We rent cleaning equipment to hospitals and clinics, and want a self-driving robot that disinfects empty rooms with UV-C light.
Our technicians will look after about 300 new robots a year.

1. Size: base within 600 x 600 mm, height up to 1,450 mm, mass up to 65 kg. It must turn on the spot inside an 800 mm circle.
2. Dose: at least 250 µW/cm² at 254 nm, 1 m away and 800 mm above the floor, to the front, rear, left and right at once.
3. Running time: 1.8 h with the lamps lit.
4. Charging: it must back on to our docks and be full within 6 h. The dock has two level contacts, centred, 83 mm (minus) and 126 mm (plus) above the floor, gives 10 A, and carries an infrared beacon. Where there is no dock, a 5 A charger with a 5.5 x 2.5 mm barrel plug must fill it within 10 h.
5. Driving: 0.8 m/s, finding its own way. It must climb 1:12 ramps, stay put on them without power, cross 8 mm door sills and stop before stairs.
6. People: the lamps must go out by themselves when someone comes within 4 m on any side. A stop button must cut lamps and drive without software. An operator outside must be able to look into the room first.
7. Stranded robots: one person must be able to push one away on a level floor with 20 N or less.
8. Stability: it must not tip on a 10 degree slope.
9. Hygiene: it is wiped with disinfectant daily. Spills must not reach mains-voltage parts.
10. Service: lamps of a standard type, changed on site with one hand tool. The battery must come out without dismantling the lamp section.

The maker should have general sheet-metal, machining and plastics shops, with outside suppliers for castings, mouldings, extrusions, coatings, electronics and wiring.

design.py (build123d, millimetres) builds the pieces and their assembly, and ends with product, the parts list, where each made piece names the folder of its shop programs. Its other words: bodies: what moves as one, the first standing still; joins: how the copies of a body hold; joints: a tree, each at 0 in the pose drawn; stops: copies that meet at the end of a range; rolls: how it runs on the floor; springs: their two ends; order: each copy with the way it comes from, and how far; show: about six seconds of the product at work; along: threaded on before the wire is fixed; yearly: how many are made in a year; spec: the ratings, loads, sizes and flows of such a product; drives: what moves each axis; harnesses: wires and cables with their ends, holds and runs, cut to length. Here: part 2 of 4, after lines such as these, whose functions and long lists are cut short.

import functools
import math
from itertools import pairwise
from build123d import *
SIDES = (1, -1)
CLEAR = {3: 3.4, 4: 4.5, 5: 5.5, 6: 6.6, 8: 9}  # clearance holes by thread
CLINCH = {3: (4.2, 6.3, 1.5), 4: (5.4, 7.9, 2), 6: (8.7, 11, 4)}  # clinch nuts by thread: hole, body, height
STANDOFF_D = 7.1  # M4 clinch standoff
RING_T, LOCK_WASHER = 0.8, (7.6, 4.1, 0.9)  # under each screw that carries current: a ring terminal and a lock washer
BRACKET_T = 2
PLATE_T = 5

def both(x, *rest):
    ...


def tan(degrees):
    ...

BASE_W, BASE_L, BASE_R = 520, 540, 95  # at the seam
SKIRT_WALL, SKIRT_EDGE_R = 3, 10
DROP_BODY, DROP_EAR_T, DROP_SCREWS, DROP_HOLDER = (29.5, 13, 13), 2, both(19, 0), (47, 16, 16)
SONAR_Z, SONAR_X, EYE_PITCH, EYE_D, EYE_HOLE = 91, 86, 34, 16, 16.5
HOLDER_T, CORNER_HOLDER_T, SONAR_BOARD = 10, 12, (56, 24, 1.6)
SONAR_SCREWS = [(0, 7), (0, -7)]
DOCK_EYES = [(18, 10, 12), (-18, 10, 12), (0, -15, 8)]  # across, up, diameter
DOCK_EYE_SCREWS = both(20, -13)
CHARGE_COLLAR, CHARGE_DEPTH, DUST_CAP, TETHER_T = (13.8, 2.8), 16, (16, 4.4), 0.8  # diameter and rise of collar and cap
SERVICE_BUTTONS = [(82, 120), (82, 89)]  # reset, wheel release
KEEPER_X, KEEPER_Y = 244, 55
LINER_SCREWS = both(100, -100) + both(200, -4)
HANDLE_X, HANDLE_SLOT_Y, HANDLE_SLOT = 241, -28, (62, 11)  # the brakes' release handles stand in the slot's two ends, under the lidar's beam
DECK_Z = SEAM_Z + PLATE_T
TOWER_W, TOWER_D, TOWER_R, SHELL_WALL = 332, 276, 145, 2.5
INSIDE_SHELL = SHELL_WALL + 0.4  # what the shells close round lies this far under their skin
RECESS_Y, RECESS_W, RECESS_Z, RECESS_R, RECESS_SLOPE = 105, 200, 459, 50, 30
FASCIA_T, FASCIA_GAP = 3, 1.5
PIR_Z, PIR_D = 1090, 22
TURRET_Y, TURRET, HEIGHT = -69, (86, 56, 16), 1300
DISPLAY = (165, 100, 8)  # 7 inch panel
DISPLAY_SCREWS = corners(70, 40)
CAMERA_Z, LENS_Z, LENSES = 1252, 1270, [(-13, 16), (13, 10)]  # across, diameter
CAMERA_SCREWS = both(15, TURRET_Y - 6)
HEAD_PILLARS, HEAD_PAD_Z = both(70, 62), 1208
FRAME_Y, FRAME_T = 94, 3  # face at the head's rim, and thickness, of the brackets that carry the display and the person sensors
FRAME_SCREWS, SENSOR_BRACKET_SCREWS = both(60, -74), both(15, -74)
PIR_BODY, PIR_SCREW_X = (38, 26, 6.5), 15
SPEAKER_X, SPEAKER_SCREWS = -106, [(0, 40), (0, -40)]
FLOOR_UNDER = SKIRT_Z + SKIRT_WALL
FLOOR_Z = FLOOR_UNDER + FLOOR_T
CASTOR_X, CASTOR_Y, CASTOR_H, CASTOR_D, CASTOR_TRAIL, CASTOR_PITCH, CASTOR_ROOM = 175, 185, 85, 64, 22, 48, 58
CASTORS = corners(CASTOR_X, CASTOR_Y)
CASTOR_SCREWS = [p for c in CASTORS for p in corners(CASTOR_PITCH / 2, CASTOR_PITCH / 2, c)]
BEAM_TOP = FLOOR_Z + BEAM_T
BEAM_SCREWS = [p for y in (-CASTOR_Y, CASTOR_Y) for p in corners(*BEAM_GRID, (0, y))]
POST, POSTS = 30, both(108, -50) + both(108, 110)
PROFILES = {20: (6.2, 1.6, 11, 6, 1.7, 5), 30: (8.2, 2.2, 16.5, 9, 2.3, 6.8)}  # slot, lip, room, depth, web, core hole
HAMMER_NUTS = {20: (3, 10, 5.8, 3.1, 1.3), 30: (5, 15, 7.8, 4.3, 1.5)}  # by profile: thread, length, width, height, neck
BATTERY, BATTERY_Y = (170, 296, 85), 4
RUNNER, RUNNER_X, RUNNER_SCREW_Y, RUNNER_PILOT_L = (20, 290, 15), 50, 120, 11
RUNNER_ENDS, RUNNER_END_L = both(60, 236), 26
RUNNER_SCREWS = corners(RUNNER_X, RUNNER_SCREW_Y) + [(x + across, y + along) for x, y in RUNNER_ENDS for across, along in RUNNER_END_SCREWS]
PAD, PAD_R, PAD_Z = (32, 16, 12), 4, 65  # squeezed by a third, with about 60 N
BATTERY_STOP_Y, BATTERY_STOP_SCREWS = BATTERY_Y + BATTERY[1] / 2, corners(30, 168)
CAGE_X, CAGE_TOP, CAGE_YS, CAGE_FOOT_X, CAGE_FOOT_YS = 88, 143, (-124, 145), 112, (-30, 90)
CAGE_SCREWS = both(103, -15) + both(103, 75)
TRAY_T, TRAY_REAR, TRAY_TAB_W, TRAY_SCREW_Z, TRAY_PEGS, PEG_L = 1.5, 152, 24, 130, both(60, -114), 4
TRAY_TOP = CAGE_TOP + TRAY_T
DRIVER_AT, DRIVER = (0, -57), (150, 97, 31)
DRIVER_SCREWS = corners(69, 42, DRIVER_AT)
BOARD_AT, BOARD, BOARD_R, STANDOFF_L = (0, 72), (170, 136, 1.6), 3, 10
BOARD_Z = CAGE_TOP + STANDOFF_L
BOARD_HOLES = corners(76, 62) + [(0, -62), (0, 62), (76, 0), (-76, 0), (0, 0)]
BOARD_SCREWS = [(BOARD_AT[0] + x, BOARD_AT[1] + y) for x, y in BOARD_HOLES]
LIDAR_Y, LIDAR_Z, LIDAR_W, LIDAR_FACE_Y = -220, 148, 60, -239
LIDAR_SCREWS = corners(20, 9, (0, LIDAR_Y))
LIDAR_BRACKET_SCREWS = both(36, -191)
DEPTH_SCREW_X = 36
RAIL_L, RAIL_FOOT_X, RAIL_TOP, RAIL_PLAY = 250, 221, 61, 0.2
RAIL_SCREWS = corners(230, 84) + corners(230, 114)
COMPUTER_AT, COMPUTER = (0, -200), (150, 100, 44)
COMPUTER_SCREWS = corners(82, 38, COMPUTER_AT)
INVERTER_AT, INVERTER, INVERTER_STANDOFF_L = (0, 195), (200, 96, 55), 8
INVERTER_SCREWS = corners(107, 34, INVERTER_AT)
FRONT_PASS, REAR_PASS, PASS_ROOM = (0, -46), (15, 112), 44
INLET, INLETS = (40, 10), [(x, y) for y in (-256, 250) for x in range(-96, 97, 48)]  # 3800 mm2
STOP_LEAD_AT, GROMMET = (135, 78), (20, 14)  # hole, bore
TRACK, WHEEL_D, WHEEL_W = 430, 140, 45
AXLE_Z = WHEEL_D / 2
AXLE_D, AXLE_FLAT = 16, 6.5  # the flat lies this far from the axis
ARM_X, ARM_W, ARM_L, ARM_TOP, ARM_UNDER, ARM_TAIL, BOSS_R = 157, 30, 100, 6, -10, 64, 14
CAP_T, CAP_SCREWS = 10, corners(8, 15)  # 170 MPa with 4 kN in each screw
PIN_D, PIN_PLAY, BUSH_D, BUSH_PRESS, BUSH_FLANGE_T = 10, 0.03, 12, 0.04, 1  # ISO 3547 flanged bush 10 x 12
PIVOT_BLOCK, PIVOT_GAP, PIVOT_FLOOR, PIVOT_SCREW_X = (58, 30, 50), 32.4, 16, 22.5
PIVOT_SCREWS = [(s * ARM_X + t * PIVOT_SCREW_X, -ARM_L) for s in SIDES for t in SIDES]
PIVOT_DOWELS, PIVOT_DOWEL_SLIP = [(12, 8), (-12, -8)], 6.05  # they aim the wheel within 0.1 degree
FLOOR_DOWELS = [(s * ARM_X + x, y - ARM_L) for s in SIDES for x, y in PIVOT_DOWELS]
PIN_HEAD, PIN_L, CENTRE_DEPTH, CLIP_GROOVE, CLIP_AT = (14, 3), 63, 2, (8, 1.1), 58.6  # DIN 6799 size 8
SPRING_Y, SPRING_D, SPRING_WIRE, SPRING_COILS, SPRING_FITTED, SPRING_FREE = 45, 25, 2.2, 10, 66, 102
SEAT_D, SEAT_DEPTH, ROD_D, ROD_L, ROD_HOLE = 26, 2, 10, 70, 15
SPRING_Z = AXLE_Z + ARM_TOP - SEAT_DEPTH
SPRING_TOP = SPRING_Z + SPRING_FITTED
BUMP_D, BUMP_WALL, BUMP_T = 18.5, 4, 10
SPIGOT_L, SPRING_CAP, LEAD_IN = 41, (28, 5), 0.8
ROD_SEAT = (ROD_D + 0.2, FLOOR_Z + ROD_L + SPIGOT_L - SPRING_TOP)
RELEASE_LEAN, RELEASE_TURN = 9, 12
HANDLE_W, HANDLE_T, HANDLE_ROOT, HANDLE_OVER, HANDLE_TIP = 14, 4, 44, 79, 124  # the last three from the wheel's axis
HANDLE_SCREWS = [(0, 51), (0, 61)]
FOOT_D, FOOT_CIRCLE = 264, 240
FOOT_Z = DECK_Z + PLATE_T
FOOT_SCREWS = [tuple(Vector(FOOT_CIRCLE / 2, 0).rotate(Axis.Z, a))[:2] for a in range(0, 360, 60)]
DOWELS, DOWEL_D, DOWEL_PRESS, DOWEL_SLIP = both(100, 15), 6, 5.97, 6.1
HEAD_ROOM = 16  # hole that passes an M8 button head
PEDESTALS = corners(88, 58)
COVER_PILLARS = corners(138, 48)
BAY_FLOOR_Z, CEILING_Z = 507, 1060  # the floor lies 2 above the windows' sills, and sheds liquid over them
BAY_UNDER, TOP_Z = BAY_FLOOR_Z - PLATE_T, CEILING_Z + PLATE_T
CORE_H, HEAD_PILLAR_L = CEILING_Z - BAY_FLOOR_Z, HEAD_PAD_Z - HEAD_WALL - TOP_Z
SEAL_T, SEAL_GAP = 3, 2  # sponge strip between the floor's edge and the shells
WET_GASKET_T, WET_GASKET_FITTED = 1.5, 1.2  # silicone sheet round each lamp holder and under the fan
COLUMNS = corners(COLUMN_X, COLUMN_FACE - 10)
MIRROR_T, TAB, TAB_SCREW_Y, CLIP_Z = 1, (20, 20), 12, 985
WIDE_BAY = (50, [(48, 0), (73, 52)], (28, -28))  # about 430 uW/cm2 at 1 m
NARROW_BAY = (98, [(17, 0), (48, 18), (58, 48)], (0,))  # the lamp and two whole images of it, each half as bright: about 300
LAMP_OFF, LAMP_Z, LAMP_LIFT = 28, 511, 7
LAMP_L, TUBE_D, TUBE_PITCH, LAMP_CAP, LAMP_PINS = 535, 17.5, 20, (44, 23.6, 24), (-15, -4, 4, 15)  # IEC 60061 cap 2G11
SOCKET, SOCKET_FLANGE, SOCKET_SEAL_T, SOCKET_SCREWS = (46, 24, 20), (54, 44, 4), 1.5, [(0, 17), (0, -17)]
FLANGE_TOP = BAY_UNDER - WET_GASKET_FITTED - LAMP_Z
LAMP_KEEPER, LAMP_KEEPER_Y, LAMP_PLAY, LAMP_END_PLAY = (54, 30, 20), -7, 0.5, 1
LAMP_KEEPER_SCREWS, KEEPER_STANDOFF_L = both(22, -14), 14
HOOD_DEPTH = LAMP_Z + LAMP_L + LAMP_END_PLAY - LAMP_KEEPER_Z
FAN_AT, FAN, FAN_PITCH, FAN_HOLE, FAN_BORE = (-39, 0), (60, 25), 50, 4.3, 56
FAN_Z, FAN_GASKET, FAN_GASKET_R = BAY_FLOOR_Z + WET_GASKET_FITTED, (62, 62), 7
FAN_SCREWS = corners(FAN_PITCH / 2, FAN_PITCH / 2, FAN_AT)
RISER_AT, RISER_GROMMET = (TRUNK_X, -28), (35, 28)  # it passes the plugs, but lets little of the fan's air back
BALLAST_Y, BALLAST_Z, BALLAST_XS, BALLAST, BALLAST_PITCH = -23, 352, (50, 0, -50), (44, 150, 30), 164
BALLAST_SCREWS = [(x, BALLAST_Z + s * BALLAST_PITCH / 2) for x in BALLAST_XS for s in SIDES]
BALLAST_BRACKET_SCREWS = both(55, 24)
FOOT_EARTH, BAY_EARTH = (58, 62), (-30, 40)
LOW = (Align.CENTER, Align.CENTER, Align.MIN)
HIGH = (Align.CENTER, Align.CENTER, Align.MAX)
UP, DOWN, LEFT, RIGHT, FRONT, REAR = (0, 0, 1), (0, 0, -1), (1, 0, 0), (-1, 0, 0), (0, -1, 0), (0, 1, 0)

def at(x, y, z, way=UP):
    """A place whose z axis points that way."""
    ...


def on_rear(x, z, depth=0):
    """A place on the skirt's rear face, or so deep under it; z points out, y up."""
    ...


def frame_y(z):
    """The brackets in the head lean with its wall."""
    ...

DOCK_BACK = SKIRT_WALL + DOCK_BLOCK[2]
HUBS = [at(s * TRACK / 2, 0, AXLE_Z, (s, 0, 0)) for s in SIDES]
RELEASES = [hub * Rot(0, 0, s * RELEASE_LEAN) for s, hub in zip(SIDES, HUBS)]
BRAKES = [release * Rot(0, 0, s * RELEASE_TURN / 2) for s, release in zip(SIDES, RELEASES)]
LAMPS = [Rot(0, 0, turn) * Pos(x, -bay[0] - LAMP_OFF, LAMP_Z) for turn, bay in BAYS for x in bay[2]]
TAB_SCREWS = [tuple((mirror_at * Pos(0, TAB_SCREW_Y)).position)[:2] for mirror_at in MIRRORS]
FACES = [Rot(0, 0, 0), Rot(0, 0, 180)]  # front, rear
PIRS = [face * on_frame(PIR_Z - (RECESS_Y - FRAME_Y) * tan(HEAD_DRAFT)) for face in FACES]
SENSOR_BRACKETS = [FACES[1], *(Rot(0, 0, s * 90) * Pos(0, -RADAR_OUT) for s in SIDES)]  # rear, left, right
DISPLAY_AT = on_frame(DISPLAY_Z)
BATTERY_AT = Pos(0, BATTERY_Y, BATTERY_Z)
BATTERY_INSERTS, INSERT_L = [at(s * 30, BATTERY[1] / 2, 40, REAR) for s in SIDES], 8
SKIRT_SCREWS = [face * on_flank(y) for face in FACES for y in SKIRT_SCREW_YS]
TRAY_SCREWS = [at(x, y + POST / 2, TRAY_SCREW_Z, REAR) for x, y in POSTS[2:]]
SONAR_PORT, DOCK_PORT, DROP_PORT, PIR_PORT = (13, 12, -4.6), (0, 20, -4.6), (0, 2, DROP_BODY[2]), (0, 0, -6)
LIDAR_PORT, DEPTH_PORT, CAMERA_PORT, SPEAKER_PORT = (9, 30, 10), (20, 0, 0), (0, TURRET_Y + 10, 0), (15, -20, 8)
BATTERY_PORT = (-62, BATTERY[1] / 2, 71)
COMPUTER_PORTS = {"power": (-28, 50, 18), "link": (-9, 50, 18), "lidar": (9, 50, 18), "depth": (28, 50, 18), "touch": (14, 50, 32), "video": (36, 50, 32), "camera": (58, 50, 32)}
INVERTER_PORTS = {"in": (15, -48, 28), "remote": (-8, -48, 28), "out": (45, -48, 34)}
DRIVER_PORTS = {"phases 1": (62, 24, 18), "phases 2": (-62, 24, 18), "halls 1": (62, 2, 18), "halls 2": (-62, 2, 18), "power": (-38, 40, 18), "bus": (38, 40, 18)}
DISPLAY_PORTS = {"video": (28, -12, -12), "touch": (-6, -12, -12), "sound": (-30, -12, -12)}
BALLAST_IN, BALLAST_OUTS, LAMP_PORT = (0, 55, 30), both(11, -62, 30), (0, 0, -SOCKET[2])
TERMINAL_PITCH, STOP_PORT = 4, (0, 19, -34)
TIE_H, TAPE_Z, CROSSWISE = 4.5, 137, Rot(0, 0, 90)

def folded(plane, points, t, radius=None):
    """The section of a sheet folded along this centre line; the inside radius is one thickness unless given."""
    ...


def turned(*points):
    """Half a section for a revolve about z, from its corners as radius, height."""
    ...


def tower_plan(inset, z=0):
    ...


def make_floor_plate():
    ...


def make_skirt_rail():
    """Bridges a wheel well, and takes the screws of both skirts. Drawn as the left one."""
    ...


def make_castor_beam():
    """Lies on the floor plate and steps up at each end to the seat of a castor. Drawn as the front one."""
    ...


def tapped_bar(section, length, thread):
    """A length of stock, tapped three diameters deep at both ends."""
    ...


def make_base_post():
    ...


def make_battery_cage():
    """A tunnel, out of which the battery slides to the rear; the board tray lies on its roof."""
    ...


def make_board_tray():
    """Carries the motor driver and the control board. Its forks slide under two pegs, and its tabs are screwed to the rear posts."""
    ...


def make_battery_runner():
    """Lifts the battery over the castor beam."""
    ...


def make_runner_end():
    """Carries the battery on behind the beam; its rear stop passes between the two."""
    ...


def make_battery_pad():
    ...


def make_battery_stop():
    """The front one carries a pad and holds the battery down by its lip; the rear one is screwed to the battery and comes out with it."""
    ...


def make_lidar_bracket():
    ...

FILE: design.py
def make_deck_plate():
    """Its black edge is the seam between skirt and deck cover, and its underside the ceiling of the scanner slot."""
    with BuildPart() as plate:
        with BuildSketch():
            RectangleRounded(BASE_W - 2, BASE_L - 2, BASE_R - 1)
            with Locations(*INLETS):
                SlotOverall(*INLET, mode=Mode.SUBTRACT)
        extrude(amount=PLATE_T)
        tapped = [(4, LINER_SCREWS + COMPUTER_SCREWS), (5, both(KEEPER_X, KEEPER_Y))]
        plain = [(DOWEL_PRESS, DOWELS), (CLINCH[6][0], FOOT_SCREWS), (STANDOFF_D, INVERTER_SCREWS), (CLEAR[4], COVER_PILLARS), (CLEAR[8], POSTS), (HEAD_ROOM, PEDESTALS)]
        cable_ways = [(GROMMET[0], [STOP_LEAD_AT]), (RISER_GROMMET[0], [REAR_PASS]), (PASS_ROOM, [FRONT_PASS])]
        for d, places in tapped + plain + cable_ways:
            with Locations(*places):
                Hole(d / 2)
    return plate.part


def make_control_board():
    with BuildPart() as board:
        with BuildSketch():
            RectangleRounded(*BOARD[:2], BOARD_R)
        extrude(amount=BOARD[2])
        with Locations(*BOARD_HOLES):
            Hole(3.2 / 2)
    return board.part


# ======== Suspension

def arm_outline():
    """Seen from the side, about the wheel's axis."""
    with BuildSketch(Plane.YZ) as outline:
        Polygon((-ARM_L, ARM_UNDER), (-22, -17), (22, -17), (32, ARM_UNDER), (ARM_TAIL, ARM_UNDER), (ARM_TAIL, ARM_TOP), (-ARM_L, ARM_TOP), align=None)
        with Locations((-ARM_L, 0)):
            Circle(BOSS_R)
        fillet(outline.vertices().filter_by_position(Axis.X, -ARM_L, SPRING_Y), 10)
        fillet(outline.vertices().group_by(Axis.X)[-1], 3)
        with Locations((0, AXLE_D / 2)):
            SlotCenterToCenter(AXLE_D, AXLE_D, rotation=90, mode=Mode.SUBTRACT)
    return outline.sketch


def make_swing_arm():
    with BuildPart() as arm:
        extrude(arm_outline(), ARM_W / 2, both=True)
        with Locations(at(0, -ARM_L, 0, LEFT)):
            Hole(BUSH_D / 2)
        chamfer(arm.edges(Select.LAST).filter_by(GeomType.CIRCLE), 1)
        with Locations(*CAP_SCREWS):
            Hole(5 / 2)
        with Locations((0, SPRING_Y, ARM_TOP)):
            CounterBoreHole(ROD_HOLE / 2, SEAT_D / 2, SEAT_DEPTH)
    return arm.part


def make_axle_cap():
    """Bears on the axle's flat, which stands 0.5 above the arm, and takes the motor's torque."""
    with BuildPart() as cap:
        with BuildSketch():
            RectangleRounded(ARM_W, 46, 4)
        extrude(amount=CAP_T)
        with Locations(*CAP_SCREWS):
            Hole(CLEAR[5] / 2)
    return cap.part


def make_release_handle():
    """Screwed to the lug of a brake's cam ring, it reaches over the tyre and up through the floor of the scanner slot."""
    inner, outer = CAM_Z - HANDLE_T / 2, HANDLE_X - TRACK / 2
    with BuildPart() as handle:
        extrude(folded(Plane.YZ, [(HANDLE_ROOT, inner), (HANDLE_OVER, inner), (HANDLE_OVER, outer), (HANDLE_TIP, outer)], HANDLE_T), HANDLE_W / 2, both=True)
        fillet(handle.edges().filter_by(Axis.Z).group_by(Axis.Y)[-1], 5)
        with Locations(*HANDLE_SCREWS):
            Hole(CLEAR[4] / 2)
    return handle.part


def make_pivot_block():
    with BuildPart() as block:
        Box(*PIVOT_BLOCK, align=LOW)
        with Locations(at(0, 0, AXLE_Z - FLOOR_Z, LEFT)):
            Hole(PIN_D / 2)
        chamfer(block.edges().filter_by(GeomType.CIRCLE), 0.6)
        with Locations((0, 0, PIVOT_FLOOR)):
            Box(PIVOT_GAP, *PIVOT_BLOCK[1:], align=LOW, mode=Mode.SUBTRACT)
        with Locations(*both(PIVOT_SCREW_X, 0)):
            Hole(6 / 2, 18)
        with Locations(*PIVOT_DOWELS):
            Hole(PIVOT_DOWEL_SLIP / 2)
    return block.part


def make_pivot_pin():
    with BuildPart() as pin:
        Cylinder(PIN_HEAD[0] / 2, PIN_HEAD[1], align=LOW)
        Cylinder((PIN_D - PIN_PLAY) / 2, PIN_L, align=HIGH)
        chamfer(pin.edges().sort_by(Axis.Z)[0], LEAD_IN)
        revolve(turned((0, -PIN_L), (CENTRE_DEPTH * tan(30), -PIN_L), (0, CENTRE_DEPTH - PIN_L)), mode=Mode.SUBTRACT)  # centre hole
        revolve(turned((CLIP_GROOVE[0] / 2, -CLIP_AT), (PIN_D, -CLIP_AT), (PIN_D, -CLIP_AT - CLIP_GROOVE[1]), (CLIP_GROOVE[0] / 2, -CLIP_AT - CLIP_GROOVE[1])), mode=Mode.SUBTRACT)
    return pin.part


def make_guide_rod():
    with BuildSketch() as section:
        Circle(ROD_D / 2)
    return tapped_bar(section.sketch, ROD_L, 5)


def make_spring_cap():
    """Its flange takes the spring's top; its spigot guides the spring and backs the upper bump stop."""
    with BuildPart() as cap:
        Cylinder(SPRING_CAP[0] / 2, SPRING_CAP[1], align=LOW)
        Cylinder(BUMP_D / 2, SPIGOT_L, align=HIGH)
        chamfer(cap.edges().sort_by(Axis.Z)[0], LEAD_IN)
        with Locations(at(0, 0, -SPIGOT_L, DOWN)):
            CounterBoreHole(CLEAR[5] / 2, ROD_SEAT[0] / 2, ROD_SEAT[1])
    return cap.part


def plain_ring(outer, inner, height):
    with BuildPart() as ring:
        Cylinder(outer / 2, height, align=LOW)
        Hole(inner / 2)
    return ring.part


def make_suspension_spring():
    return plain_ring(SPRING_D, SPRING_D - 2 * SPRING_WIRE, SPRING_FITTED)


def make_bump_stop():
    return plain_ring(BUMP_D, BUMP_D - 2 * BUMP_WALL, BUMP_T)


# ======== Tower frame

def make_foot_plate():
    with BuildPart() as plate:
        with BuildSketch():
            Circle(FOOT_D / 2)
            with Locations(FRONT_PASS):
                Circle(RISER_GROMMET[0] / 2, mode=Mode.SUBTRACT)
            SlotCenterPoint((REAR_PASS[0], FOOT_D / 2), REAR_PASS, PASS_ROOM, mode=Mode.SUBTRACT)
        extrude(amount=PLATE_T)
        for d, places in ((4, [FOOT_EARTH, *BALLAST_BRACKET_SCREWS]), (DOWEL_SLIP, DOWELS), (CLEAR[6], FOOT_SCREWS), (CLEAR[8], PEDESTALS), (HEAD_ROOM, POSTS[:2])):
            with Locations(*places):
                Hole(d / 2)
    return plate.part


def make_ballast_bracket():
    wall, low = BALLAST_Y - BRACKET_T / 2, FOOT_Z + BRACKET_T / 2
    with BuildPart() as bracket:
        extrude(folded(Plane.YZ, [(wall, BALLAST_Z + BALLAST_PITCH / 2 + 12), (wall, low), (35, low)], BRACKET_T), 76, both=True)
        fillet(bracket.edges().filter_by(Axis.Y).group_by(Axis.Z)[-1], 6)
        with Locations(*[(x, y, low) for x, y in BALLAST_BRACKET_SCREWS]):
            Hole(CLEAR[4] / 2, BRACKET_T)
        with Locations(*[at(x, wall, z, REAR) for x, z in BALLAST_SCREWS]):
            Hole(CLINCH[4][0] / 2, BRACKET_T)
    return bracket.part


def shell_plan(inset):
    """A level cut through both shells and their recesses."""
    floor, half, deep = RECESS_Y - inset, RECESS_W / 2 + inset * tan(45 - RECESS_SLOPE / 2), 45
    with BuildSketch() as plan:
        add(tower_plan(inset))
        with PolarLocations(0, 2):
            Polygon(*both(-half, floor), *both(half + deep * tan(RECESS_SLOPE), floor + deep), align=None, mode=Mode.SUBTRACT)
        fillet(plan.vertices().filter_by(lambda v: abs(v.Y) > floor + 1), 6 - inset)
        fillet(plan.vertices().filter_by(lambda v: abs(abs(v.Y) - floor) < 0.01), 2 + inset)
    return plan.sketch


def core_plate(outline):
    """What the floor and the ceiling of the bays share."""
    with BuildPart() as plate:
        extrude(outline, PLATE_T)
        for d, places in ((CLEAR[6], COLUMNS), (CLEAR[4], TAB_SCREWS), (FAN_BORE, [FAN_AT]), (RISER_GROMMET[0], [RISER_AT])):
            with Locations(*places):
                Hole(d / 2)
    return plate.part


def make_bay_floor():
    """The wet side's floor, over the 230 V parts: its edge, the lamp holders and the fan are sealed, and the riser's grommet has a rim."""
    with BuildPart() as plate:
        add(core_plate(shell_plan(SHELL_WALL + SEAL_GAP)))
        with Locations(*[Pos(0, 0, -LAMP_Z) * lamp for lamp in LAMPS]):
            Box(SOCKET[0] + 0.6, SOCKET[1] + 0.6, PLATE_T, align=LOW, mode=Mode.SUBTRACT)
            with Locations(*SOCKET_SCREWS):
                Hole(3 / 2)
        for d, places in ((CLEAR[8], PEDESTALS), (4, [BAY_EARTH, *FAN_SCREWS])):
            with Locations(*places):
                Hole(d / 2)
    return plate.part


def make_floor_seal():
    """Stuck round the bay floor's edge; the shells squeeze it by a third."""
    with BuildPart() as seal:
        with BuildSketch():
            add(shell_plan(SHELL_WALL + SEAL_GAP - SEAL_T))
            add(shell_plan(SHELL_WALL + SEAL_GAP), mode=Mode.SUBTRACT)
        extrude(amount=PLATE_T)
    return seal.part


def make_socket_gasket():
    with BuildPart() as gasket:
        with BuildSketch():
            RectangleRounded(*SOCKET_FLANGE[:2], PAD_R)
            Rectangle(*SOCKET[:2], mode=Mode.SUBTRACT)
        extrude(amount=WET_GASKET_T)
        with Locations(*SOCKET_SCREWS):
            Hole(CLEAR[3] / 2)
    return gasket.part


def make_fan_gasket():
    with BuildPart() as gasket:
        with BuildSketch():
            RectangleRounded(*FAN_GASKET, FAN_GASKET_R)
        extrude(amount=WET_GASKET_T)
        Hole(FAN_BORE / 2)
        with GridLocations(FAN_PITCH, FAN_PITCH, 2, 2):
            Hole(FAN_HOLE / 2)
    return gasket.part


def make_top_plate():
    with BuildSketch() as outline:
        add(tower_plan(INSIDE_SHELL))
        Rectangle(TOWER_W, 2 * (RECESS_Y - INSIDE_SHELL), mode=Mode.INTERSECT)
    with BuildPart() as plate:
        add(core_plate(outline.sketch))
        for d, places in ((HEAD_ROOM, PEDESTALS), (CLEAR[4], HEAD_PILLARS), (4, FRAME_SCREWS), (3, [(SPEAKER_X, y) for _, y in SPEAKER_SCREWS])):
            with Locations(*places):
                Hole(d / 2)
        with Locations(*SENSOR_BRACKETS), Locations(*SENSOR_BRACKET_SCREWS):
            Hole(4 / 2)
        with Locations(*[Pos(0, 0, -LAMP_Z) * lamp for lamp in LAMPS]), Locations(*LAMP_KEEPER_SCREWS):
            Hole(STANDOFF_D / 2)
    return plate.part


def lamp_hood():
    """The keeper's pocket, open toward the mirror."""
    r = TUBE_D / 2 + LAMP_PLAY
    with BuildSketch() as pocket:
        with Locations((0, -r)):
            Rectangle(TUBE_PITCH + 2 * r, LAMP_KEEPER[1], align=(Align.CENTER, Align.MIN))
        fillet(pocket.vertices().group_by(Axis.Y)[0], r)
    return pocket.sketch


def make_lamp_keeper():
    """Slides over the lamp's tip from the bay's mouth. PTFE bears the UV and the heat, and is kind to glass."""
    with BuildPart() as keeper:
        with Locations((0, LAMP_KEEPER_Y)):
            Box(*LAMP_KEEPER, align=LOW)
        extrude(lamp_hood(), HOOD_DEPTH, mode=Mode.SUBTRACT)
        with Locations(*LAMP_KEEPER_SCREWS):
            Hole(CLEAR[4] / 2)
    return keeper.part


def reflector(bay):
    """A faceted mirror, with a fixing tab folded back at each end."""
    _, facets, lamps = bay
    mid = MIRROR_T / 2
    line = sorted(p for x, depth in facets for p in both(x, mid - depth))
    with BuildPart() as mirror_sheet:
        extrude(folded(Plane.XY.offset(mid), line, MIRROR_T), CORE_H - MIRROR_T)
        with Locations((0, 0, 0), (0, 0, CORE_H)):  # reliefs beside the tabs
            Box(TAB[0] + 4, 4 * MIRROR_T, 8, mode=Mode.SUBTRACT)
        extrude(folded(Plane.YZ, [(TAB[1], mid), (mid, mid), (mid, CORE_H - mid), (TAB[1], CORE_H - mid)], MIRROR_T), TAB[0] / 2, both=True)
        with Locations((0, TAB_SCREW_Y, 0)):
            Hole(CLINCH[4][0] / 2)
        with Locations(*[at(x, 0, CLIP_Z - BAY_FLOOR_Z, FRONT) for x in lamps]):
            Hole(CLINCH[3][0] / 2, 2 * MIRROR_T)
    return mirror_sheet.part


def make_wide_reflector():
    return reflector(WIDE_BAY)


def make_narrow_reflector():
    return reflector(NARROW_BAY)


def person_sensor_holes():
    with BuildSketch(Plane(PIRS[0])) as holes:
        RectangleRounded(16, 12, 2)
        with Locations(*both(PIR_SCREW_X, 0)):
            Circle(CLEAR[3] / 2)
    return holes.sketch


def frame_line(top):
    """The centre line of a bracket's foot and wall."""
    low = TOP_Z + FRAME_T / 2
    return [(-64, low), *((frame_y(z) + FRAME_T / 2, z) for z in (low, top))]


def make_head_frame():
    """Carries the front person sensor and the display, and on its neck the camera."""
    high = CAMERA_Z - FRAME_T / 2
    with BuildPart() as frame:
        extrude(folded(Plane.YZ, [*frame_line(high), (TURRET_Y + 1, high)], FRAME_T), 78, both=True)
        with BuildSketch(Plane(DISPLAY_AT)):
            with Locations(*both(74, 48)):
                RectangleRounded(100, 60, 4, align=(Align.CENTER, Align.MIN))
        extrude(amount=TOWER_D, both=True, mode=Mode.SUBTRACT)
        with BuildSketch(Plane(DISPLAY_AT)):
            RectangleRounded(96, 60, 5)
            with Locations(*DISPLAY_SCREWS):
                Circle(CLEAR[3] / 2)
        extrude(amount=2 * FRAME_T, both=True, mode=Mode.SUBTRACT)
        extrude(person_sensor_holes(), 2 * FRAME_T, both=True, mode=Mode.SUBTRACT)
        for d, z, places in ((CLEAR[4], TOP_Z, FRAME_SCREWS), (CLEAR[3], high, CAMERA_SCREWS)):
            with Locations(*[(x, y, z) for x, y in places]):
                Hole(d / 2, FRAME_T)
    return frame.part


def make_sensor_bracket():
    """Carries the rear person sensor, or a radar. Drawn facing the front."""
    with BuildPart() as bracket:
        extrude(folded(Plane.YZ, frame_line(PIR_Z + 15), FRAME_T), 24, both=True)
        fillet(bracket.edges().filter_by(PIRS[0].z_axis).group_by(Axis.Z)[-1], 4)
        extrude(person_sensor_holes(), 2 * FRAME_T, both=True, mode=Mode.SUBTRACT)
        with Locations(*[(x, y, TOP_Z) for x, y in SENSOR_BRACKET_SCREWS]):
            Hole(CLEAR[4] / 2, FRAME_T)
    return bracket.part


# ======== Bought: 5.5 inch hub motor with brake, about its axis, +z outward

HUB_RIM_R, HUB_IRON_R, HUB_STATOR_R, HUB_STACK, HUB_SLOTS, HUB_POLES = 58, 53, 49.5, 18, 27, 30
HUB_BEARING, HUB_BEARING_ZS = (32, 20, 7), (-21, 13)  # 6804-2RS
AXLE_SHOULDER = ARM_X + ARM_W / 2 - TRACK / 2
AXLE_END = AXLE_SHOULDER - ARM_W - 2
BRAKE_R, BRAKE_L, DISC_Z, DISC_T, AIR_GAP = 42, 20, -28, 2.5, 0.2
CAM_RING, CAM_Z, CAM_PLAY, LUG_ROOT, LUG_L = (78, 66, 5), -39, 0.1, 35, 32


def make_hub_axle():
    journal, (inner, outer) = HUB_BEARING[1] / 2 - 0.02, HUB_BEARING_ZS
    with BuildPart() as axle:
        revolve(turned((4.5, AXLE_END), (AXLE_D / 2 - 0.02, AXLE_END), (AXLE_D / 2 - 0.02, AXLE_SHOULDER), (journal, AXLE_SHOULDER), (journal, inner + 7.1),
                       (12, inner + 7.1), (12, outer - 0.1), (journal, outer - 0.1), (journal, outer + 6.5), (0, outer + 6.5), (0, -9), (4.5, -9)))
        with Locations((0, AXLE_FLAT, AXLE_SHOULDER)):
            Box(AXLE_D, AXLE_D, 2 * ARM_W, align=(Align.CENTER, Align.MIN, Align.MAX), mode=Mode.SUBTRACT)
        with Locations(at(0, 0, -11.5, FRONT)):  # the leads turn into the bore here
            Cylinder(2.2, 13, align=LOW, mode=Mode.SUBTRACT)
    return axle.part


def make_hub_stator():
    with BuildPart() as stator:
        with BuildSketch():
            Circle(HUB_STATOR_R)
            with PolarLocations(0, HUB_SLOTS, 180 / HUB_SLOTS):
                Polygon((33, -1.8), (47, -3.4), (48, -1), (51, -1), (51, 1), (48, 1), (47, 3.4), (33, 1.8), align=None, mode=Mode.SUBTRACT)
            Circle(12, mode=Mode.SUBTRACT)
        extrude(amount=HUB_STACK / 2, both=True)
    return stator.part


def make_hub_winding():
    with BuildPart() as winding:
        with PolarLocations(41, HUB_SLOTS):
            Box(10, 8, HUB_STACK + 7)
            Box(10, 4.4, HUB_STACK, mode=Mode.SUBTRACT)
        revolve(turned((34, 10), (37, 10), (37, 12), (34, 12)))  # links from coil to coil
    return winding.part


def make_hub_sensor_board():
    """Three Hall sensors and the encoder's read head."""
    with BuildPart() as board:
        with Locations((0, 0, -HUB_STACK / 2)):
            Cylinder(32, 1.6, align=HIGH)
            with PolarLocations(29, 3, 60, 80):
                Box(3, 4, 4, align=HIGH)
            with Locations((22, 0)):
                Box(8, 10, 5, align=HIGH)
        Hole(15)
    return board.part


def make_hub_rotor():
    """The rim with its outer side wall."""
    half, seat = WHEEL_W / 2, HUB_BEARING_ZS[1]
    with BuildPart() as rotor:
        revolve(turned((0, half), (22, half), (30, half - 3), (HUB_RIM_R, half - 3), (HUB_RIM_R, 6 - half), (HUB_IRON_R, 6 - half), (HUB_IRON_R, half - 6),
                       (20, half - 6), (20, seat), (16, seat), (16, seat + 7), (0, seat + 7)))
    return rotor.part


def make_hub_magnets():
    with BuildPart() as magnets:
        Cylinder(HUB_IRON_R, HUB_STACK)
        Hole(HUB_STATOR_R + 0.5)
        with PolarLocations(HUB_STATOR_R, HUB_POLES):
            Box(6, 1, HUB_STACK, mode=Mode.SUBTRACT)
    return magnets.part


def make_hub_cover():
    half, seat = WHEEL_W / 2, HUB_BEARING_ZS[0]
    with BuildPart() as cover:
        revolve(turned((10.5, -half), (22, -half), (30, 3 - half), (HUB_RIM_R, 3 - half), (HUB_RIM_R, 6 - half), (20, 6 - half),
                       (20, seat + 7), (16, seat + 7), (16, seat), (10.5, seat)))
        with Locations((0, 0, 3 - half)), PolarLocations(HUB_RIM_R - 3, 6):  # heads of its screws
            Cylinder(2.5, 2, align=HIGH)
    return cover.part


def make_hub_brake():
    """Coil body, sprung armature and back plate, fixed on the axle. Without current they grip the disc."""
    outer, inner, t = CAM_RING
    room = plain_ring(outer + 2 * CAM_PLAY, inner - CAM_PLAY, t + 2 * CAM_PLAY)
    with BuildPart() as brake:
        with Locations((0, 0, AXLE_SHOULDER)):
            Cylinder(BRAKE_R, BRAKE_L, align=LOW)
        for z, gap in ((AXLE_SHOULDER, 1), (DISC_Z - AIR_GAP, DISC_T + 2 * AIR_GAP)):
            revolve(turned((14, z), (BRAKE_R, z), (BRAKE_R, z + gap), (14, z + gap)), mode=Mode.SUBTRACT)
        Hole(HUB_BEARING[1] / 2 - 0.02)
        with Locations((0, 0, CAM_Z - CAM_PLAY)):
            add(room, mode=Mode.SUBTRACT)
            with Locations(*[Rot(0, 0, s * RELEASE_TURN / 2) * Pos(0, LUG_ROOT) for s in SIDES]):  # the window's ends stop the lug
                Box(HANDLE_W, LUG_L, t + 2 * CAM_PLAY, align=(Align.CENTER, Align.MIN, Align.MIN), mode=Mode.SUBTRACT)
    return brake.part


def make_hub_release_ring():
    with BuildPart() as ring:
        add(Pos(0, 0, CAM_Z) * plain_ring(*CAM_RING))
        with Locations((0, LUG_ROOT, CAM_Z)):
            Box(HANDLE_W, LUG_L, CAM_RING[2], align=(Align.CENTER, Align.MIN, Align.MIN))
        with Locations(*HANDLE_SCREWS):
            Hole(4 / 2)
    return ring.part


def make_hub_brake_disc():
    """Lined on both faces; its rim is fixed to the hub's cover."""
    rim, cover = BRAKE_R + 1.5, 3 - WHEEL_W / 2
    with BuildPart() as disc:
        revolve(turned((24, DISC_Z), (rim + 3, DISC_Z), (rim + 3, cover), (rim, cover), (rim, DISC_Z + DISC_T), (24, DISC_Z + DISC_T)))
    return disc.part


def make_hub_bearing():
    return plain_ring(*HUB_BEARING)


def make_tyre():
    with BuildPart() as tyre:
        Cylinder(WHEEL_D / 2, WHEEL_W)
        fillet(tyre.edges().filter_by(GeomType.CIRCLE), 8)
        Hole(HUB_RIM_R)
        with Locations((0, 0, 7), (0, 0, -7)):
            Torus(WHEEL_D / 2, 1.5, mode=Mode.SUBTRACT)
    return tyre.part


# ======== Bought: plate castor, its top at z = 0, trailing toward +y

CASTOR_AXLE = at(0, CASTOR_TRAIL, CASTOR_D / 2 - CASTOR_H, LEFT)


def make_castor_plate():
    with BuildPart() as plate:
        with BuildSketch():
            RectangleRounded(60, 60, 5)
        extrude(amount=-2)
        revolve(turned((0, -2), (14.5, -2), (18.5, -5.8), (4, -5.8), (4, -12.2), (6, -12.2), (4, -14), (0, -14)))  # upper race, king pin
        with GridLocations(CASTOR_PITCH, CASTOR_PITCH, 2, 2):
            Hole(CLEAR[6] / 2)
    return plate.part

def make_castor_fork():
    y, z = CASTOR_TRAIL, CASTOR_D / 2 - CASTOR_H
    with BuildPart() as fork:
        extrude(folded(Plane.XZ, [(-14.5, -CASTOR_H), (-14.5, -11), (14.5, -11), (14.5, -CASTOR_H)], 2), CASTOR_D, both=True)
        with BuildSketch(Plane.YZ) as leg:
            Polygon((-20, -10), (-20, -18), (y - 5, z - 9), (y + 10, z - 9), (20, -18), (20, -10), align=None)
            fillet(leg.vertices().group_by(Axis.Y)[0], 7)
        extrude(amount=CASTOR_D, both=True, mode=Mode.INTERSECT)
        with Locations((0, 0, -10)):
            Cone(20, 18.5, 4, align=LOW)  # lower race
            Hole(4.1, 6)
        with BuildSketch(Plane(CASTOR_AXLE).offset(15.5), Plane(CASTOR_AXLE).offset(-18.5)):
            RegularPolygon(5, 6, major_radius=False)
        extrude(amount=3)
        with Locations(CASTOR_AXLE):
            Cylinder(3, 31)
    return fork.part


def make_castor_wheel():
    with BuildPart() as wheel:
        with Locations(CASTOR_AXLE):
            Cylinder(CASTOR_D / 2, 22)
            fillet(wheel.edges().filter_by(GeomType.CIRCLE), 4)
            with Locations((0, 0, 11), (0, 0, -11)):
                Cylinder(22, 10, mode=Mode.SUBTRACT)
            Cylinder(8, 26.6)
            Hole(3.1)
    return wheel.part


# ======== Bought: lamps

def make_lamp_tube():
    with BuildPart() as tube:
        with Locations((0, 0, LAMP_CAP[2])), GridLocations(TUBE_PITCH, 0, 2, 1):
            Cylinder(TUBE_D / 2, LAMP_L - LAMP_CAP[2], align=LOW)
        fillet(tube.edges().group_by(Axis.Z)[-1], 5)
        with Locations(at(0, 0, LAMP_L - 18, LEFT)):  # the bridge that carries the arc across
            Cylinder(4, TUBE_PITCH)
    return tube.part


def make_lamp_cap():
    with BuildPart() as cap:
        with BuildSketch():
            RectangleRounded(*LAMP_CAP[:2], 9)
        extrude(amount=LAMP_CAP[2])
        with Locations(*[(x, 0) for x in LAMP_PINS]):
            Cylinder(1.2, 6.5, align=HIGH)
    return cap.part


def make_lamp_socket():
    """Its flange seals under the bay floor, and its leads are potted into its underside"""
    w, d, h = SOCKET
    with BuildPart() as socket:
        with Locations(LAMP_PORT):
            Box(w, d, h - SOCKET_SEAL_T, align=LOW)
        with BuildSketch(Plane.XY.offset(FLANGE_TOP)):
            RectangleRounded(*SOCKET_FLANGE[:2], PAD_R)
        extrude(amount=-SOCKET_FLANGE[2])
        with Locations(*SOCKET_SCREWS):
            Hole(CLEAR[3] / 2)
        with Locations(*[(x, 0, -SOCKET_SEAL_T) for x in LAMP_PINS]):
            CounterSinkHole(1.2, 1.8, 6.5, 90)
    return socket.part


def make_socket_seal():
    """The holder's face, which closes round the lamp's pins"""
    with BuildPart() as seal:
        Box(*SOCKET[:2], SOCKET_SEAL_T, align=HIGH)
        with Locations(*[(x, 0) for x in LAMP_PINS]):
            Hole(1.1)
    return seal.part


def make_lamp_clip():
    """A spring band that closes past the middle of both tubes, 0.4 a side closer than they are; z points from the mirror to the lamp."""
    with BuildPart() as clip:
        with BuildSketch(Plane.XZ):
            for skin, mode in ((0.5, Mode.ADD), (0, Mode.SUBTRACT)):
                with Locations((0, LAMP_OFF)):
                    SlotCenterToCenter(TUBE_PITCH - 0.8, TUBE_D + 2 * skin, mode=mode)
                    Rectangle(TUBE_PITCH - 2 + 2 * skin, LAMP_OFF - 0.5 + skin, align=(Align.CENTER, Align.MAX), mode=mode)
            with Locations((0, LAMP_OFF + 5)):
                Rectangle(60, 20, align=(Align.CENTER, Align.MIN), mode=Mode.SUBTRACT)
            for s in SIDES:  # lips that lead the lamp in
                with Locations((s * 17.1, LAMP_OFF + 4.6)):
                    Rectangle(0.5, 5, rotation=-s * 30, align=(Align.CENTER, Align.MIN))
        extrude(amount=5, both=True)
        Hole(CLEAR[3] / 2, 1)
    return clip.part


def make_ballast():
    """Its back lies on z = 0, the mains end toward +y"""
    w, l, h = BALLAST
    with BuildPart() as ballast:
        Box(w, l, h, align=LOW)
        chamfer(ballast.edges().filter_by(Axis.Y).group_by(Axis.Z)[-1], 3)
        Box(w - 14, BALLAST_PITCH + 12, 1, align=LOW)
        with GridLocations(0, BALLAST_PITCH, 1, 2):
            Hole(CLEAR[4] / 2)
        with Locations(BALLAST_IN), GridLocations(TERMINAL_PITCH, 0, 6, 1):  # mains in, and on to the next
            Hole(1.4, 5)
        with Locations(*BALLAST_OUTS):  # a socket for each lamp's plug, in the upright face
            Box(10, 10, 20, mode=Mode.SUBTRACT)
    return ballast.part


# ======== Bought: supply, computer and sensors

def make_battery():
    with BuildPart() as battery:
        Box(*BATTERY, align=LOW)
        fillet(battery.edges(), 3)
        with Locations(*BATTERY_INSERTS):
            Hole(5 / 2, INSERT_L)
        with Locations(BATTERY_PORT):
            Box(15.9, 16, 8.4, mode=Mode.SUBTRACT)
            with GridLocations(7.2, 0, 2, 1):  # XT60
                Cylinder(2.5, 8, rotation=(90, 0, 0), align=LOW)
    return battery.part


def finned_case(size, centre, screws, ports):
    """An extruded case with cooling ribs and a mounting flange"""
    w, d, h = size
    with BuildPart() as case:
        Box(w, d, h, align=LOW)
        with Locations((0, 0, h)), GridLocations(12, 0, int(w / 12) - 1, 1):
            Box(7, d, 10, mode=Mode.SUBTRACT)
        Box(w + 28, d, 2, align=LOW)
        with Locations(*[(x - centre[0], y - centre[1]) for x, y in screws]):
            Hole(CLEAR[4] / 2)
        with Locations(*ports.values()):
            Box(14, 20, 6, mode=Mode.SUBTRACT)
    return case.part


def make_computer():
    return finned_case(COMPUTER, COMPUTER_AT, COMPUTER_SCREWS, COMPUTER_PORTS)


def make_antenna():
    with BuildPart() as antenna:
        revolve(turned((0, 0), (5, 0), (5, 18), (3.5, 80), (0, 82)))
    return antenna.part


def make_inverter():
    return finned_case(INVERTER, INVERTER_AT, INVERTER_SCREWS, INVERTER_PORTS)


def make_motor_driver():
    w, d, h = DRIVER
    with BuildPart() as driver:
        Box(w, d, 2.5, align=LOW)
        Box(w - 8, d - 24, 18, align=LOW)
        Box(w - 44, d - 2, 18, align=LOW)
        with Locations((0, -8)):
            Box(w - 50, d - 22, h, align=LOW)
        with Locations(*[(x - DRIVER_AT[0], y - DRIVER_AT[1]) for x, y in DRIVER_SCREWS]):
            Hole(CLEAR[4] / 2)
        for name, port in DRIVER_PORTS.items():
            with Locations(port):
                Box(16, 7, 12, rotation=(0, 0, 0 if name in ("power", "bus") else 90), mode=Mode.SUBTRACT)
    return driver.part


def make_lidar():
    with BuildPart() as lidar:
        with BuildSketch():
            RectangleRounded(LIDAR_W, LIDAR_W, 9)
        extrude(amount=36)
        revolve(turned((0, 36), (28, 36), (28, 42), (24, 66), (20, 69), (0, 69)))  # the head spins under this window
        with Locations(*[(x, y - LIDAR_Y) for x, y in LIDAR_SCREWS]):
            Hole(3 / 2, 6)
        with Locations(LIDAR_PORT):
            Box(9, 14, 3.4, mode=Mode.SUBTRACT)
    return lidar.part


def make_depth_camera():
    with BuildPart() as camera:
        with BuildSketch():
            RectangleRounded(88, 20, 6)
        extrude(amount=17)
        with Locations((0, 0, 17)), GridLocations(28, 0, 3, 1):
            Hole(4, 1)
        with Locations(*both(DEPTH_SCREW_X, 0)):
            Hole(3 / 2, 6)
        with Locations(DEPTH_PORT):
            Box(9, 3.4, 14, mode=Mode.SUBTRACT)
    return camera.part


def eye_module(size, eyes, length, screws, port):
    """A sensor board behind z = 0, with round eyes in front and a socket on its back."""
    with BuildPart() as module:
        Box(*size, align=HIGH)
        for x, y, d in eyes:
            with Locations((x, y, length)):
                Cylinder(d / 2, length, align=HIGH)
                Hole(d / 2 - 1.2, 0.8)
        with Locations(at(*port, REAR)):
            Box(14, 6, 8, align=HIGH)
            Box(12, 4.6, 5, align=HIGH, mode=Mode.SUBTRACT)
        with Locations(*screws):
            Hole(3.2 / 2)
    return module.part


def make_sonar():
    return eye_module(SONAR_BOARD, both(EYE_PITCH / 2, 0, EYE_D), 12.5, SONAR_SCREWS, SONAR_PORT)


def make_dock_sensor():
    return eye_module((56, 42, SONAR_BOARD[2]), DOCK_EYES, DOCK_BACK, DOCK_EYE_SCREWS, DOCK_PORT)


def make_drop_sensor():
    with BuildPart() as sensor:
        Box(*DROP_BODY, align=LOW)
        with BuildSketch():
            SlotCenterPoint((0, 0), DROP_SCREWS[0], 7.5)
        extrude(amount=DROP_EAR_T)
        with Locations(*DROP_SCREWS):
            Hole(3.2 / 2)
        with Locations(*both(8, 0)):
            Hole(3.5, 1)
        with Locations(DROP_PORT):
            Box(8, 4.6, 5, align=HIGH, mode=Mode.SUBTRACT)
    return sensor.part


def sensor_case():
    with BuildPart() as case:
        Box(*PIR_BODY, align=LOW)
        chamfer(case.edges().group_by(Axis.Z)[-1], 1)
        with Locations(*both(PIR_SCREW_X, 0)):
            Hole(3 / 2, 6)
        with Locations(PIR_PORT):
            Box(10, 6, 6, align=LOW)
            Box(8, 4.6, 5, align=LOW, mode=Mode.SUBTRACT)
    return case.part


def make_person_sensor():
    with BuildPart() as sensor:
        Cylinder(PIR_D / 2, RECESS_Y + FASCIA_T + 9 + frame_y(PIR_Z), align=LOW)
        fillet(sensor.edges().sort_by(Axis.Z)[-1], 9)
        add(sensor_case())
    return sensor.part


def make_person_radar():
    return sensor_case()


def make_display():
    with BuildPart() as display:
        Box(*DISPLAY, align=LOW)
        Box(90, 54, 12, align=HIGH)  # its video board
        with Locations(*DISPLAY_SCREWS):
            Hole(3 / 2, 6)
        with Locations(*DISPLAY_PORTS.values()):
            Box(14, 5, 18, mode=Mode.SUBTRACT)
    return display.part


def make_head_camera():
    with BuildPart() as camera:
        with BuildSketch():
            with Locations((0, TURRET_Y)):
                RectangleRounded(56, 34, 5)
        extrude(amount=32)
        for x, d in LENSES:
            with Locations(at(x, TURRET_Y, LENS_Z - CAMERA_Z, FRONT)):
                Cylinder(d / 2 + 1, 23, align=LOW)
        with Locations(*CAMERA_SCREWS):
            Hole(3 / 2, 6)
        with Locations(CAMERA_PORT):
            Box(9, 3.4, 14, mode=Mode.SUBTRACT)
    return camera.part


def make_speaker():
    with BuildPart() as speaker:
        Box(30, 68, 17, align=LOW)
        with BuildSketch():
            SlotCenterPoint((0, 0), SPEAKER_SCREWS[0], 9)
        extrude(amount=2)
        with BuildSketch(Plane.XY.offset(17)):
            SlotOverall(44, 22, rotation=90)
        extrude(amount=-2, mode=Mode.SUBTRACT)
        with Locations(*SPEAKER_SCREWS):
            Hole(CLEAR[3] / 2)
    return speaker.part


def make_fan_frame():
    side, depth = FAN
    with BuildPart() as frame:
        with BuildSketch():
            RectangleRounded(side, side, 4)
        extrude(amount=depth)
        Hole(side / 2 - 1.5)
        with PolarLocations(0, 2, 0, 180):
            Box(side - 1, 3, 3, align=LOW)
        Cylinder(13, 3, align=LOW)
        Cylinder(10, depth - 6, align=LOW)  # motor
        with GridLocations(FAN_PITCH, FAN_PITCH, 2, 2):
            Hole(FAN_HOLE / 2)
    return frame.part


def make_fan_rotor():
    with BuildPart() as rotor:
        revolve(turned((10.1, 3.2), (13, 3.2), (13, 22), (0, 22), (0, 19.2), (10.1, 19.2)))
        with Locations((0, 0, 13)), PolarLocations(19, 7):
            Box(15.5, 1, 14, rotation=(40, 0, 0))
    return rotor.part


# ======== Bought: panel parts. The panel's front is z = 0.

def button_body(d, collar, rise, depth):
    with BuildPart() as body:
        Cylinder(collar / 2, rise, align=LOW)
        chamfer(body.edges().sort_by(Axis.Z)[-1], 0.8)
        Cylinder(d / 2, depth, align=HIGH)
        with Locations((0, 0, rise)):
            Hole(0.38 * d + 0.1, 8)
    return body.part


def button_cap(d, rise):
    with BuildPart() as cap:
        with Locations((0, 0, rise + 0.3)):
            Cylinder(0.38 * d, 6.8, align=HIGH)
        chamfer(cap.edges().sort_by(Axis.Z)[-1], 0.3)
    return cap.part


def panel_nut(d, flats, height):
    with BuildPart() as nut:
        with BuildSketch():
            RegularPolygon(flats / 2, 6, major_radius=False)
        extrude(amount=-height)
        Hole(d / 2)
    return nut.part


def make_stop_head():
    with BuildPart() as head:
        with Locations((0, 0, 17)):
            Cylinder(15, 19, align=LOW)
        fillet(head.edges().sort_by(Axis.Z)[-1], 9)
        fillet(head.edges().sort_by(Axis.Z)[0], 1.5)
        with Locations((0, 0, 8)):
            Cylinder(0.38 * 22, 10, align=LOW)
    return head.part


def make_stop_contacts():
    with BuildPart() as contacts:
        with Locations((0, 0, -13)):
            Box(29.5, 29.5, 6, align=HIGH)
            with GridLocations(10, 0, 2, 1):
                Box(9.7, 38, 34, align=HIGH)
        with Locations(at(*STOP_PORT, REAR)), GridLocations(10, 10, 2, 2):  # screw terminals
            Hole(1.8, 6)
    return contacts.part


def make_charge_socket():
    """Takes a 5.5 x 2.5 barrel plug, IEC 60130-10, which lifts the sleeve's spring off a third contact."""
    r, top = CHARGE_COLLAR[0] / 2, CHARGE_COLLAR[1]
    with BuildPart() as socket:
        revolve(turned((0, 0), (1.2, 0), (1.2, -8), (3.15, -8), (3.15, top), (r, top), (r, TETHER_T), (6, TETHER_T), (6, -CHARGE_DEPTH), (0, -CHARGE_DEPTH)))
    return socket.part


def make_dust_cap():
    """A strap loops from the cap to a ring under the socket's collar."""
    (d, h), (collar, top) = DUST_CAP, CHARGE_COLLAR
    with BuildPart() as cap:
        with BuildSketch(Plane.XZ):
            for width, mode in ((h, Mode.ADD), (h - 2 * TETHER_T, Mode.SUBTRACT)):
                SlotCenterPoint((0, h / 2), (d, h / 2), width, mode=mode)
        extrude(amount=2, both=True)
        split(bisect_by=Plane.YZ.offset(-collar / 2), keep=Keep.BOTTOM)
        add(plain_ring(d, 12, TETHER_T))
        revolve(turned((0, top), (collar / 2, top), (collar / 2, 1.2), (d / 2, 1.2), (d / 2, h), (0, h)))
    return cap.part


# ======== Standard parts

BUTTON_HEADS = {3: (5.7, 1.65, 2), 4: (7.6, 2.2, 2.5), 5: (9.5, 2.75, 3), 6: (10.5, 3.3, 4), 8: (14, 4.4, 5)}  # diameter, height, key
CAP_HEADS = {5: (8.5, 5, 4), 6: (10, 6, 5)}


def socket_screw(d, length, head, top, key):
    with BuildPart() as screw:
        revolve(turned((0, -length), (0.4 * d, -length), (d / 2, 0.1 * d - length), *head, (0, top)))
        with BuildSketch(Plane.XY.offset(top)):
            RegularPolygon(key / 2, 6, major_radius=False)
        extrude(amount=-0.4 * d, mode=Mode.SUBTRACT)
    return screw.part


@functools.cache
def button_screw(d, length):  # ISO 7380
    across, high, key = BUTTON_HEADS[d]
    return socket_screw(d, length, [(d / 2, 0), (across / 2, 0), (across / 2, 0.2 * high), (0.4 * across, 0.65 * high), (0.24 * across, high)], high, key)


@functools.cache
def cap_screw(d, length):  # ISO 4762
    across, high, key = CAP_HEADS[d]
    return socket_screw(d, length, [(d / 2, 0), (across / 2, 0), (across / 2, high)], high, key)


@functools.cache
def sunk_screw(d, length):  # ISO 10642
    return socket_screw(d, length, [(d / 2, -0.62 * d), (1.12 * d, 0)], 0, BUTTON_HEADS[d][2])


@functools.cache
def tapping_screw(length):
    return socket_screw(2.9, length, [(1.45, 0), (2.75, 0), (2.75, 1.4), (1.8, 2.4)], 2.4, 2)


@functools.cache
def clinch_nut(d):
    shank, body, high = CLINCH[d]
    with BuildPart() as nut:
        revolve(turned((d / 2, -0.9), (shank / 2, -0.9), (shank / 2, 0), (body / 2, 0), (body / 2, high), (d / 2, high)))
    return nut.part


def hammer_nut(profile):
    d, length, width, height, neck = HAMMER_NUTS[profile]
    with BuildPart() as nut:
        Box(length, width, height, align=HIGH)
        chamfer(nut.edges().filter_by(Axis.Y).group_by(Axis.Z)[0], 1.2)
        Box(width, width, neck, align=LOW)
        Hole(d / 2)
    return nut.part


def make_driver_stud():
    with BuildPart() as stud:
        Cylinder(4 / 2, 10, align=LOW)
        chamfer(stud.edges().sort_by(Axis.Z)[-1], 0.45)
    return stud.part


def make_driver_nut():  # ISO 10511 M4
    with BuildPart() as nut:
        with BuildSketch():
            RegularPolygon(7 / 2, 6, major_radius=False)
        extrude(amount=3.2)
        Cylinder(3.2, 5, align=LOW)
        Hole(4 / 2)
    return nut.part


def make_lock_washer():  # DIN 127 B, pressed flat
    outer, _, t = LOCK_WASHER
    with BuildPart() as washer:
        add(plain_ring(*LOCK_WASHER))
        with Locations((outer / 2, 0, t / 2)):
            Box(outer / 2, 0.3, 4 * t, rotation=(30, 0, 0), mode=Mode.SUBTRACT)
    return washer.part


def make_dowel():
    with BuildPart() as dowel:
        Cylinder(DOWEL_D / 2, 2 * PLATE_T, align=LOW)
        chamfer(dowel.edges().filter_by(GeomType.CIRCLE), 0.6)
    return dowel.part


def make_pivot_bush():
    r = (BUSH_D + BUSH_PRESS) / 2
    with BuildPart() as bush:
        revolve(turned((PIN_D / 2, -8), (r - 0.2, -8), (r, -7.4), (r, 0), (9, 0), (9, BUSH_FLANGE_T), (PIN_D / 2 + 0.5, BUSH_FLANGE_T), (PIN_D / 2, 0.5)))
    return bush.part


def make_e_clip():
    with BuildPart() as clip:
        Cylinder(8, 1, align=LOW)
        Hole(CLIP_GROOVE[0] / 2)
        with Locations((0, -8)):
            Box(6.8, 16, 4, mode=Mode.SUBTRACT)
    return clip.part


def grommet(hole, bore):
    r = hole / 2
    with BuildPart() as ring:
        revolve(turned((bore / 2, -3), (r - 0.5, -3), (r + 1, -1), (r + 1, 0), (r, 0), (r, PLATE_T), (r + 2, PLATE_T), (r + 2, PLATE_T + 2), (bore / 2, PLATE_T + 2)))
    return ring.part


def make_tie_mount():
    """The bundle lies along x."""
    with BuildPart() as mount:
        Box(19, 19, 1.2, align=LOW)
        Box(9, 6, TIE_H, align=LOW)
        with Locations((0, 0, 1.2)):
            Box(5, 6, 2, align=LOW, mode=Mode.SUBTRACT)
    return mount.part


def each(piece, points, z, way=UP):
    return [at(x, y, z, way) * piece for x, y in points]


def on(piece, places, points=((0, 0),), z=0, way=UP):
    return [place * at(x, y, z, way) * piece for place in places for x, y in points]


PIVOTS = [at(s * (ARM_X + PIVOT_BLOCK[0] / 2), -ARM_L, AXLE_Z, (s, 0, 0)) for s in SIDES]
RODS = both(ARM_X, SPRING_Y)
BALLASTS = [at(x, BALLAST_Y, BALLAST_Z, REAR) for x in BALLAST_XS]
BUTTONS = [on_rear(*p) for p in SERVICE_BUTTONS]
PEG_TOP, PEG_WASHER = CAGE_TOP - BRACKET_T + PEG_L, (7, 3.2, 0.5)

if __name__ == "__main__":
    antenna, bush = make_antenna(), make_pivot_bush()
    assembly = Compound(children=[
        Location((0, 0, FLOOR_UNDER)) * make_floor_plate(),  # Floor plate-1
        *on(make_castor_beam(), FACES, [(0, -CASTOR_Y)], FLOOR_Z),  # Castor beam
        *each(button_screw(6, 12), BEAM_SCREWS, FLOOR_UNDER, DOWN),  # Beam screw
        *each(make_castor_plate(), CASTORS, CASTOR_H),  # Castor plate
        *each(make_castor_fork(), CASTORS, CASTOR_H),  # Castor fork
        *each(make_castor_wheel(), CASTORS, CASTOR_H),  # Castor wheel
        *each(button_screw(6, 8), CASTOR_SCREWS, CASTOR_H - 2, DOWN),  # Castor screw
        *each(make_dowel(), FLOOR_DOWELS, FLOOR_UNDER),  # Pivot dowel
        *each(make_pivot_block(), both(ARM_X, -ARM_L), FLOOR_Z),  # Pivot block
        *each(button_screw(6, 16), PIVOT_SCREWS, FLOOR_UNDER, DOWN),  # Pivot block screw
        *on(make_pivot_pin(), PIVOTS),  # Pivot pin
        *on(make_e_clip(), PIVOTS, z=-CLIP_AT - 1.05),  # E-clip
        *each(make_swing_arm(), both(ARM_X, 0), AXLE_Z),  # Swing arm
        *[at(s * ARM_X + t * ARM_W / 2, -ARM_L, AXLE_Z, (t, 0, 0)) * bush for s in SIDES for t in SIDES],  # Pivot bush
        *each(make_axle_cap(), both(ARM_X, 0), AXLE_Z + AXLE_FLAT),  # Axle cap
        *on(cap_screw(5, 20), [Pos(s * ARM_X, 0) for s in SIDES], CAP_SCREWS, AXLE_Z + AXLE_FLAT + CAP_T),  # Axle cap screw
        *each(make_guide_rod(), RODS, FLOOR_Z),  # Guide rod
        *each(button_screw(5, 12), RODS, FLOOR_UNDER, DOWN),  # Guide rod screw
        *on(make_bump_stop(), [Pos(0, 0, FLOOR_Z), Pos(0, 0, SPRING_TOP - SPIGOT_L - BUMP_T)], RODS),  # Bump stop
        *each(make_suspension_spring(), RODS, SPRING_Z),  # Suspension spring
        *each(make_spring_cap(), RODS, SPRING_TOP),  # Spring cap
        *each(cap_screw(5, 50), RODS, SPRING_TOP + SPRING_CAP[1]),  # Spring cap screw
        *on(make_hub_axle(), HUBS),  # Hub motor axle
        *on(make_hub_stator(), HUBS),  # Hub motor stator
        *on(make_hub_winding(), HUBS),  # Hub motor winding
        *on(make_hub_sensor_board(), HUBS),  # Hub motor encoder
        *on(make_hub_rotor(), HUBS),  # Hub motor rotor
        *on(make_hub_magnets(), HUBS),  # Hub motor magnets
        *on(make_hub_cover(), HUBS),  # Hub motor cover
        *on(make_hub_brake(), BRAKES),  # Hub motor brake
        *on(make_hub_release_ring(), RELEASES),  # Hub motor release ring
        *on(make_release_handle(), RELEASES),  # Release handle
        *on(button_screw(4, 10), RELEASES, HANDLE_SCREWS, CAM_Z - HANDLE_T, DOWN),  # Handle screw
        *on(make_hub_brake_disc(), HUBS),  # Hub motor brake disc
        *on(make_hub_bearing(), [hub * Pos(0, 0, z) for hub in HUBS for z in HUB_BEARING_ZS]),  # Hub motor bearing
        *on(make_tyre(), HUBS),  # Tyre
        *on(make_skirt_rail(), FACES),  # Skirt rail
        *on(clinch_nut(4), SKIRT_SCREWS, z=-SKIRT_WALL - RAIL_PLAY - BRACKET_T, way=DOWN),  # Rail nut
        *each(button_screw(4, 6), RAIL_SCREWS, FLOOR_Z + BRACKET_T),  # Rail screw
        *each(make_base_post(), POSTS, FLOOR_Z),  # Base post
        *each(button_screw(8, 20), POSTS, FLOOR_UNDER, DOWN),  # Post screw
        *each(button_screw(8, 20), POSTS, DECK_Z),  # Post screw
        *each(make_battery_runner(), both(RUNNER_X, 0), FLOOR_Z),  # Battery runner
        *each(make_runner_end(), RUNNER_ENDS, FLOOR_Z),  # Runner end
        *each(tapping_screw(13), RUNNER_SCREWS, FLOOR_UNDER, DOWN),  # Runner screw
        BATTERY_AT * make_battery(),  # Battery-1
        *on(make_battery_stop(), FACES[::-1], z=BEAM_TOP),  # Battery stop
        at(0, -BATTERY_STOP_Y, PAD_Z, REAR) * make_battery_pad(),  # Battery pad-1
        *on(button_screw(5, 8), [BATTERY_AT * insert for insert in BATTERY_INSERTS], z=BRACKET_T),  # Battery screw
        *each(button_screw(5, 14), BATTERY_STOP_SCREWS, BEAM_TOP + BRACKET_T),  # Battery stop screw
        Location((0, 0, FLOOR_Z)) * make_battery_cage(),  # Battery cage-1
        *each(button_screw(5, 8), CAGE_SCREWS, FLOOR_Z + BRACKET_T),  # Cage screw
        *each(plain_ring(CLINCH[3][0], 3, PEG_L), TRAY_PEGS, PEG_TOP - PEG_L),  # Tray peg
        *each(plain_ring(*PEG_WASHER), TRAY_PEGS, PEG_TOP),  # Peg washer
        *each(button_screw(3, 5), TRAY_PEGS, PEG_TOP + PEG_WASHER[2]),  # Peg screw
        Location((0, 0, 0)) * make_board_tray(),  # Board tray-1
        *on(hammer_nut(POST), TRAY_SCREWS, z=-PROFILES[POST][1]),  # Tray nut
        *on(button_screw(5, 8), TRAY_SCREWS, z=TRAY_T),  # Tray screw
        *each(plain_ring(CLINCH[3][0], 3, STANDOFF_L), BOARD_SCREWS, CAGE_TOP),  # Standoff
        Location((*BOARD_AT, BOARD_Z)) * make_control_board(),  # Control board-1
        *each(button_screw(3, 6), BOARD_SCREWS, BOARD_Z + BOARD[2]),  # Board screw
        Location((*DRIVER_AT, TRAY_TOP)) * make_motor_driver(),  # Motor driver-1
        *each(make_driver_stud(), DRIVER_SCREWS, CAGE_TOP),  # Driver stud
        *each(make_driver_nut(), DRIVER_SCREWS, TRAY_TOP + 2.5),  # Driver nut
        Location((0, 0, 0)) * make_lidar_bracket(),  # Lidar bracket-1
        *each(button_screw(5, 14), LIDAR_BRACKET_SCREWS, BEAM_TOP + BRACKET_T),  # Lidar bracket screw
        Location((0, LIDAR_Y, LIDAR_Z)) * make_lidar(),  # Lidar-1
        *each(button_screw(3, 6), LIDAR_SCREWS, LIDAR_Z - BRACKET_T, DOWN),  # Lidar screw
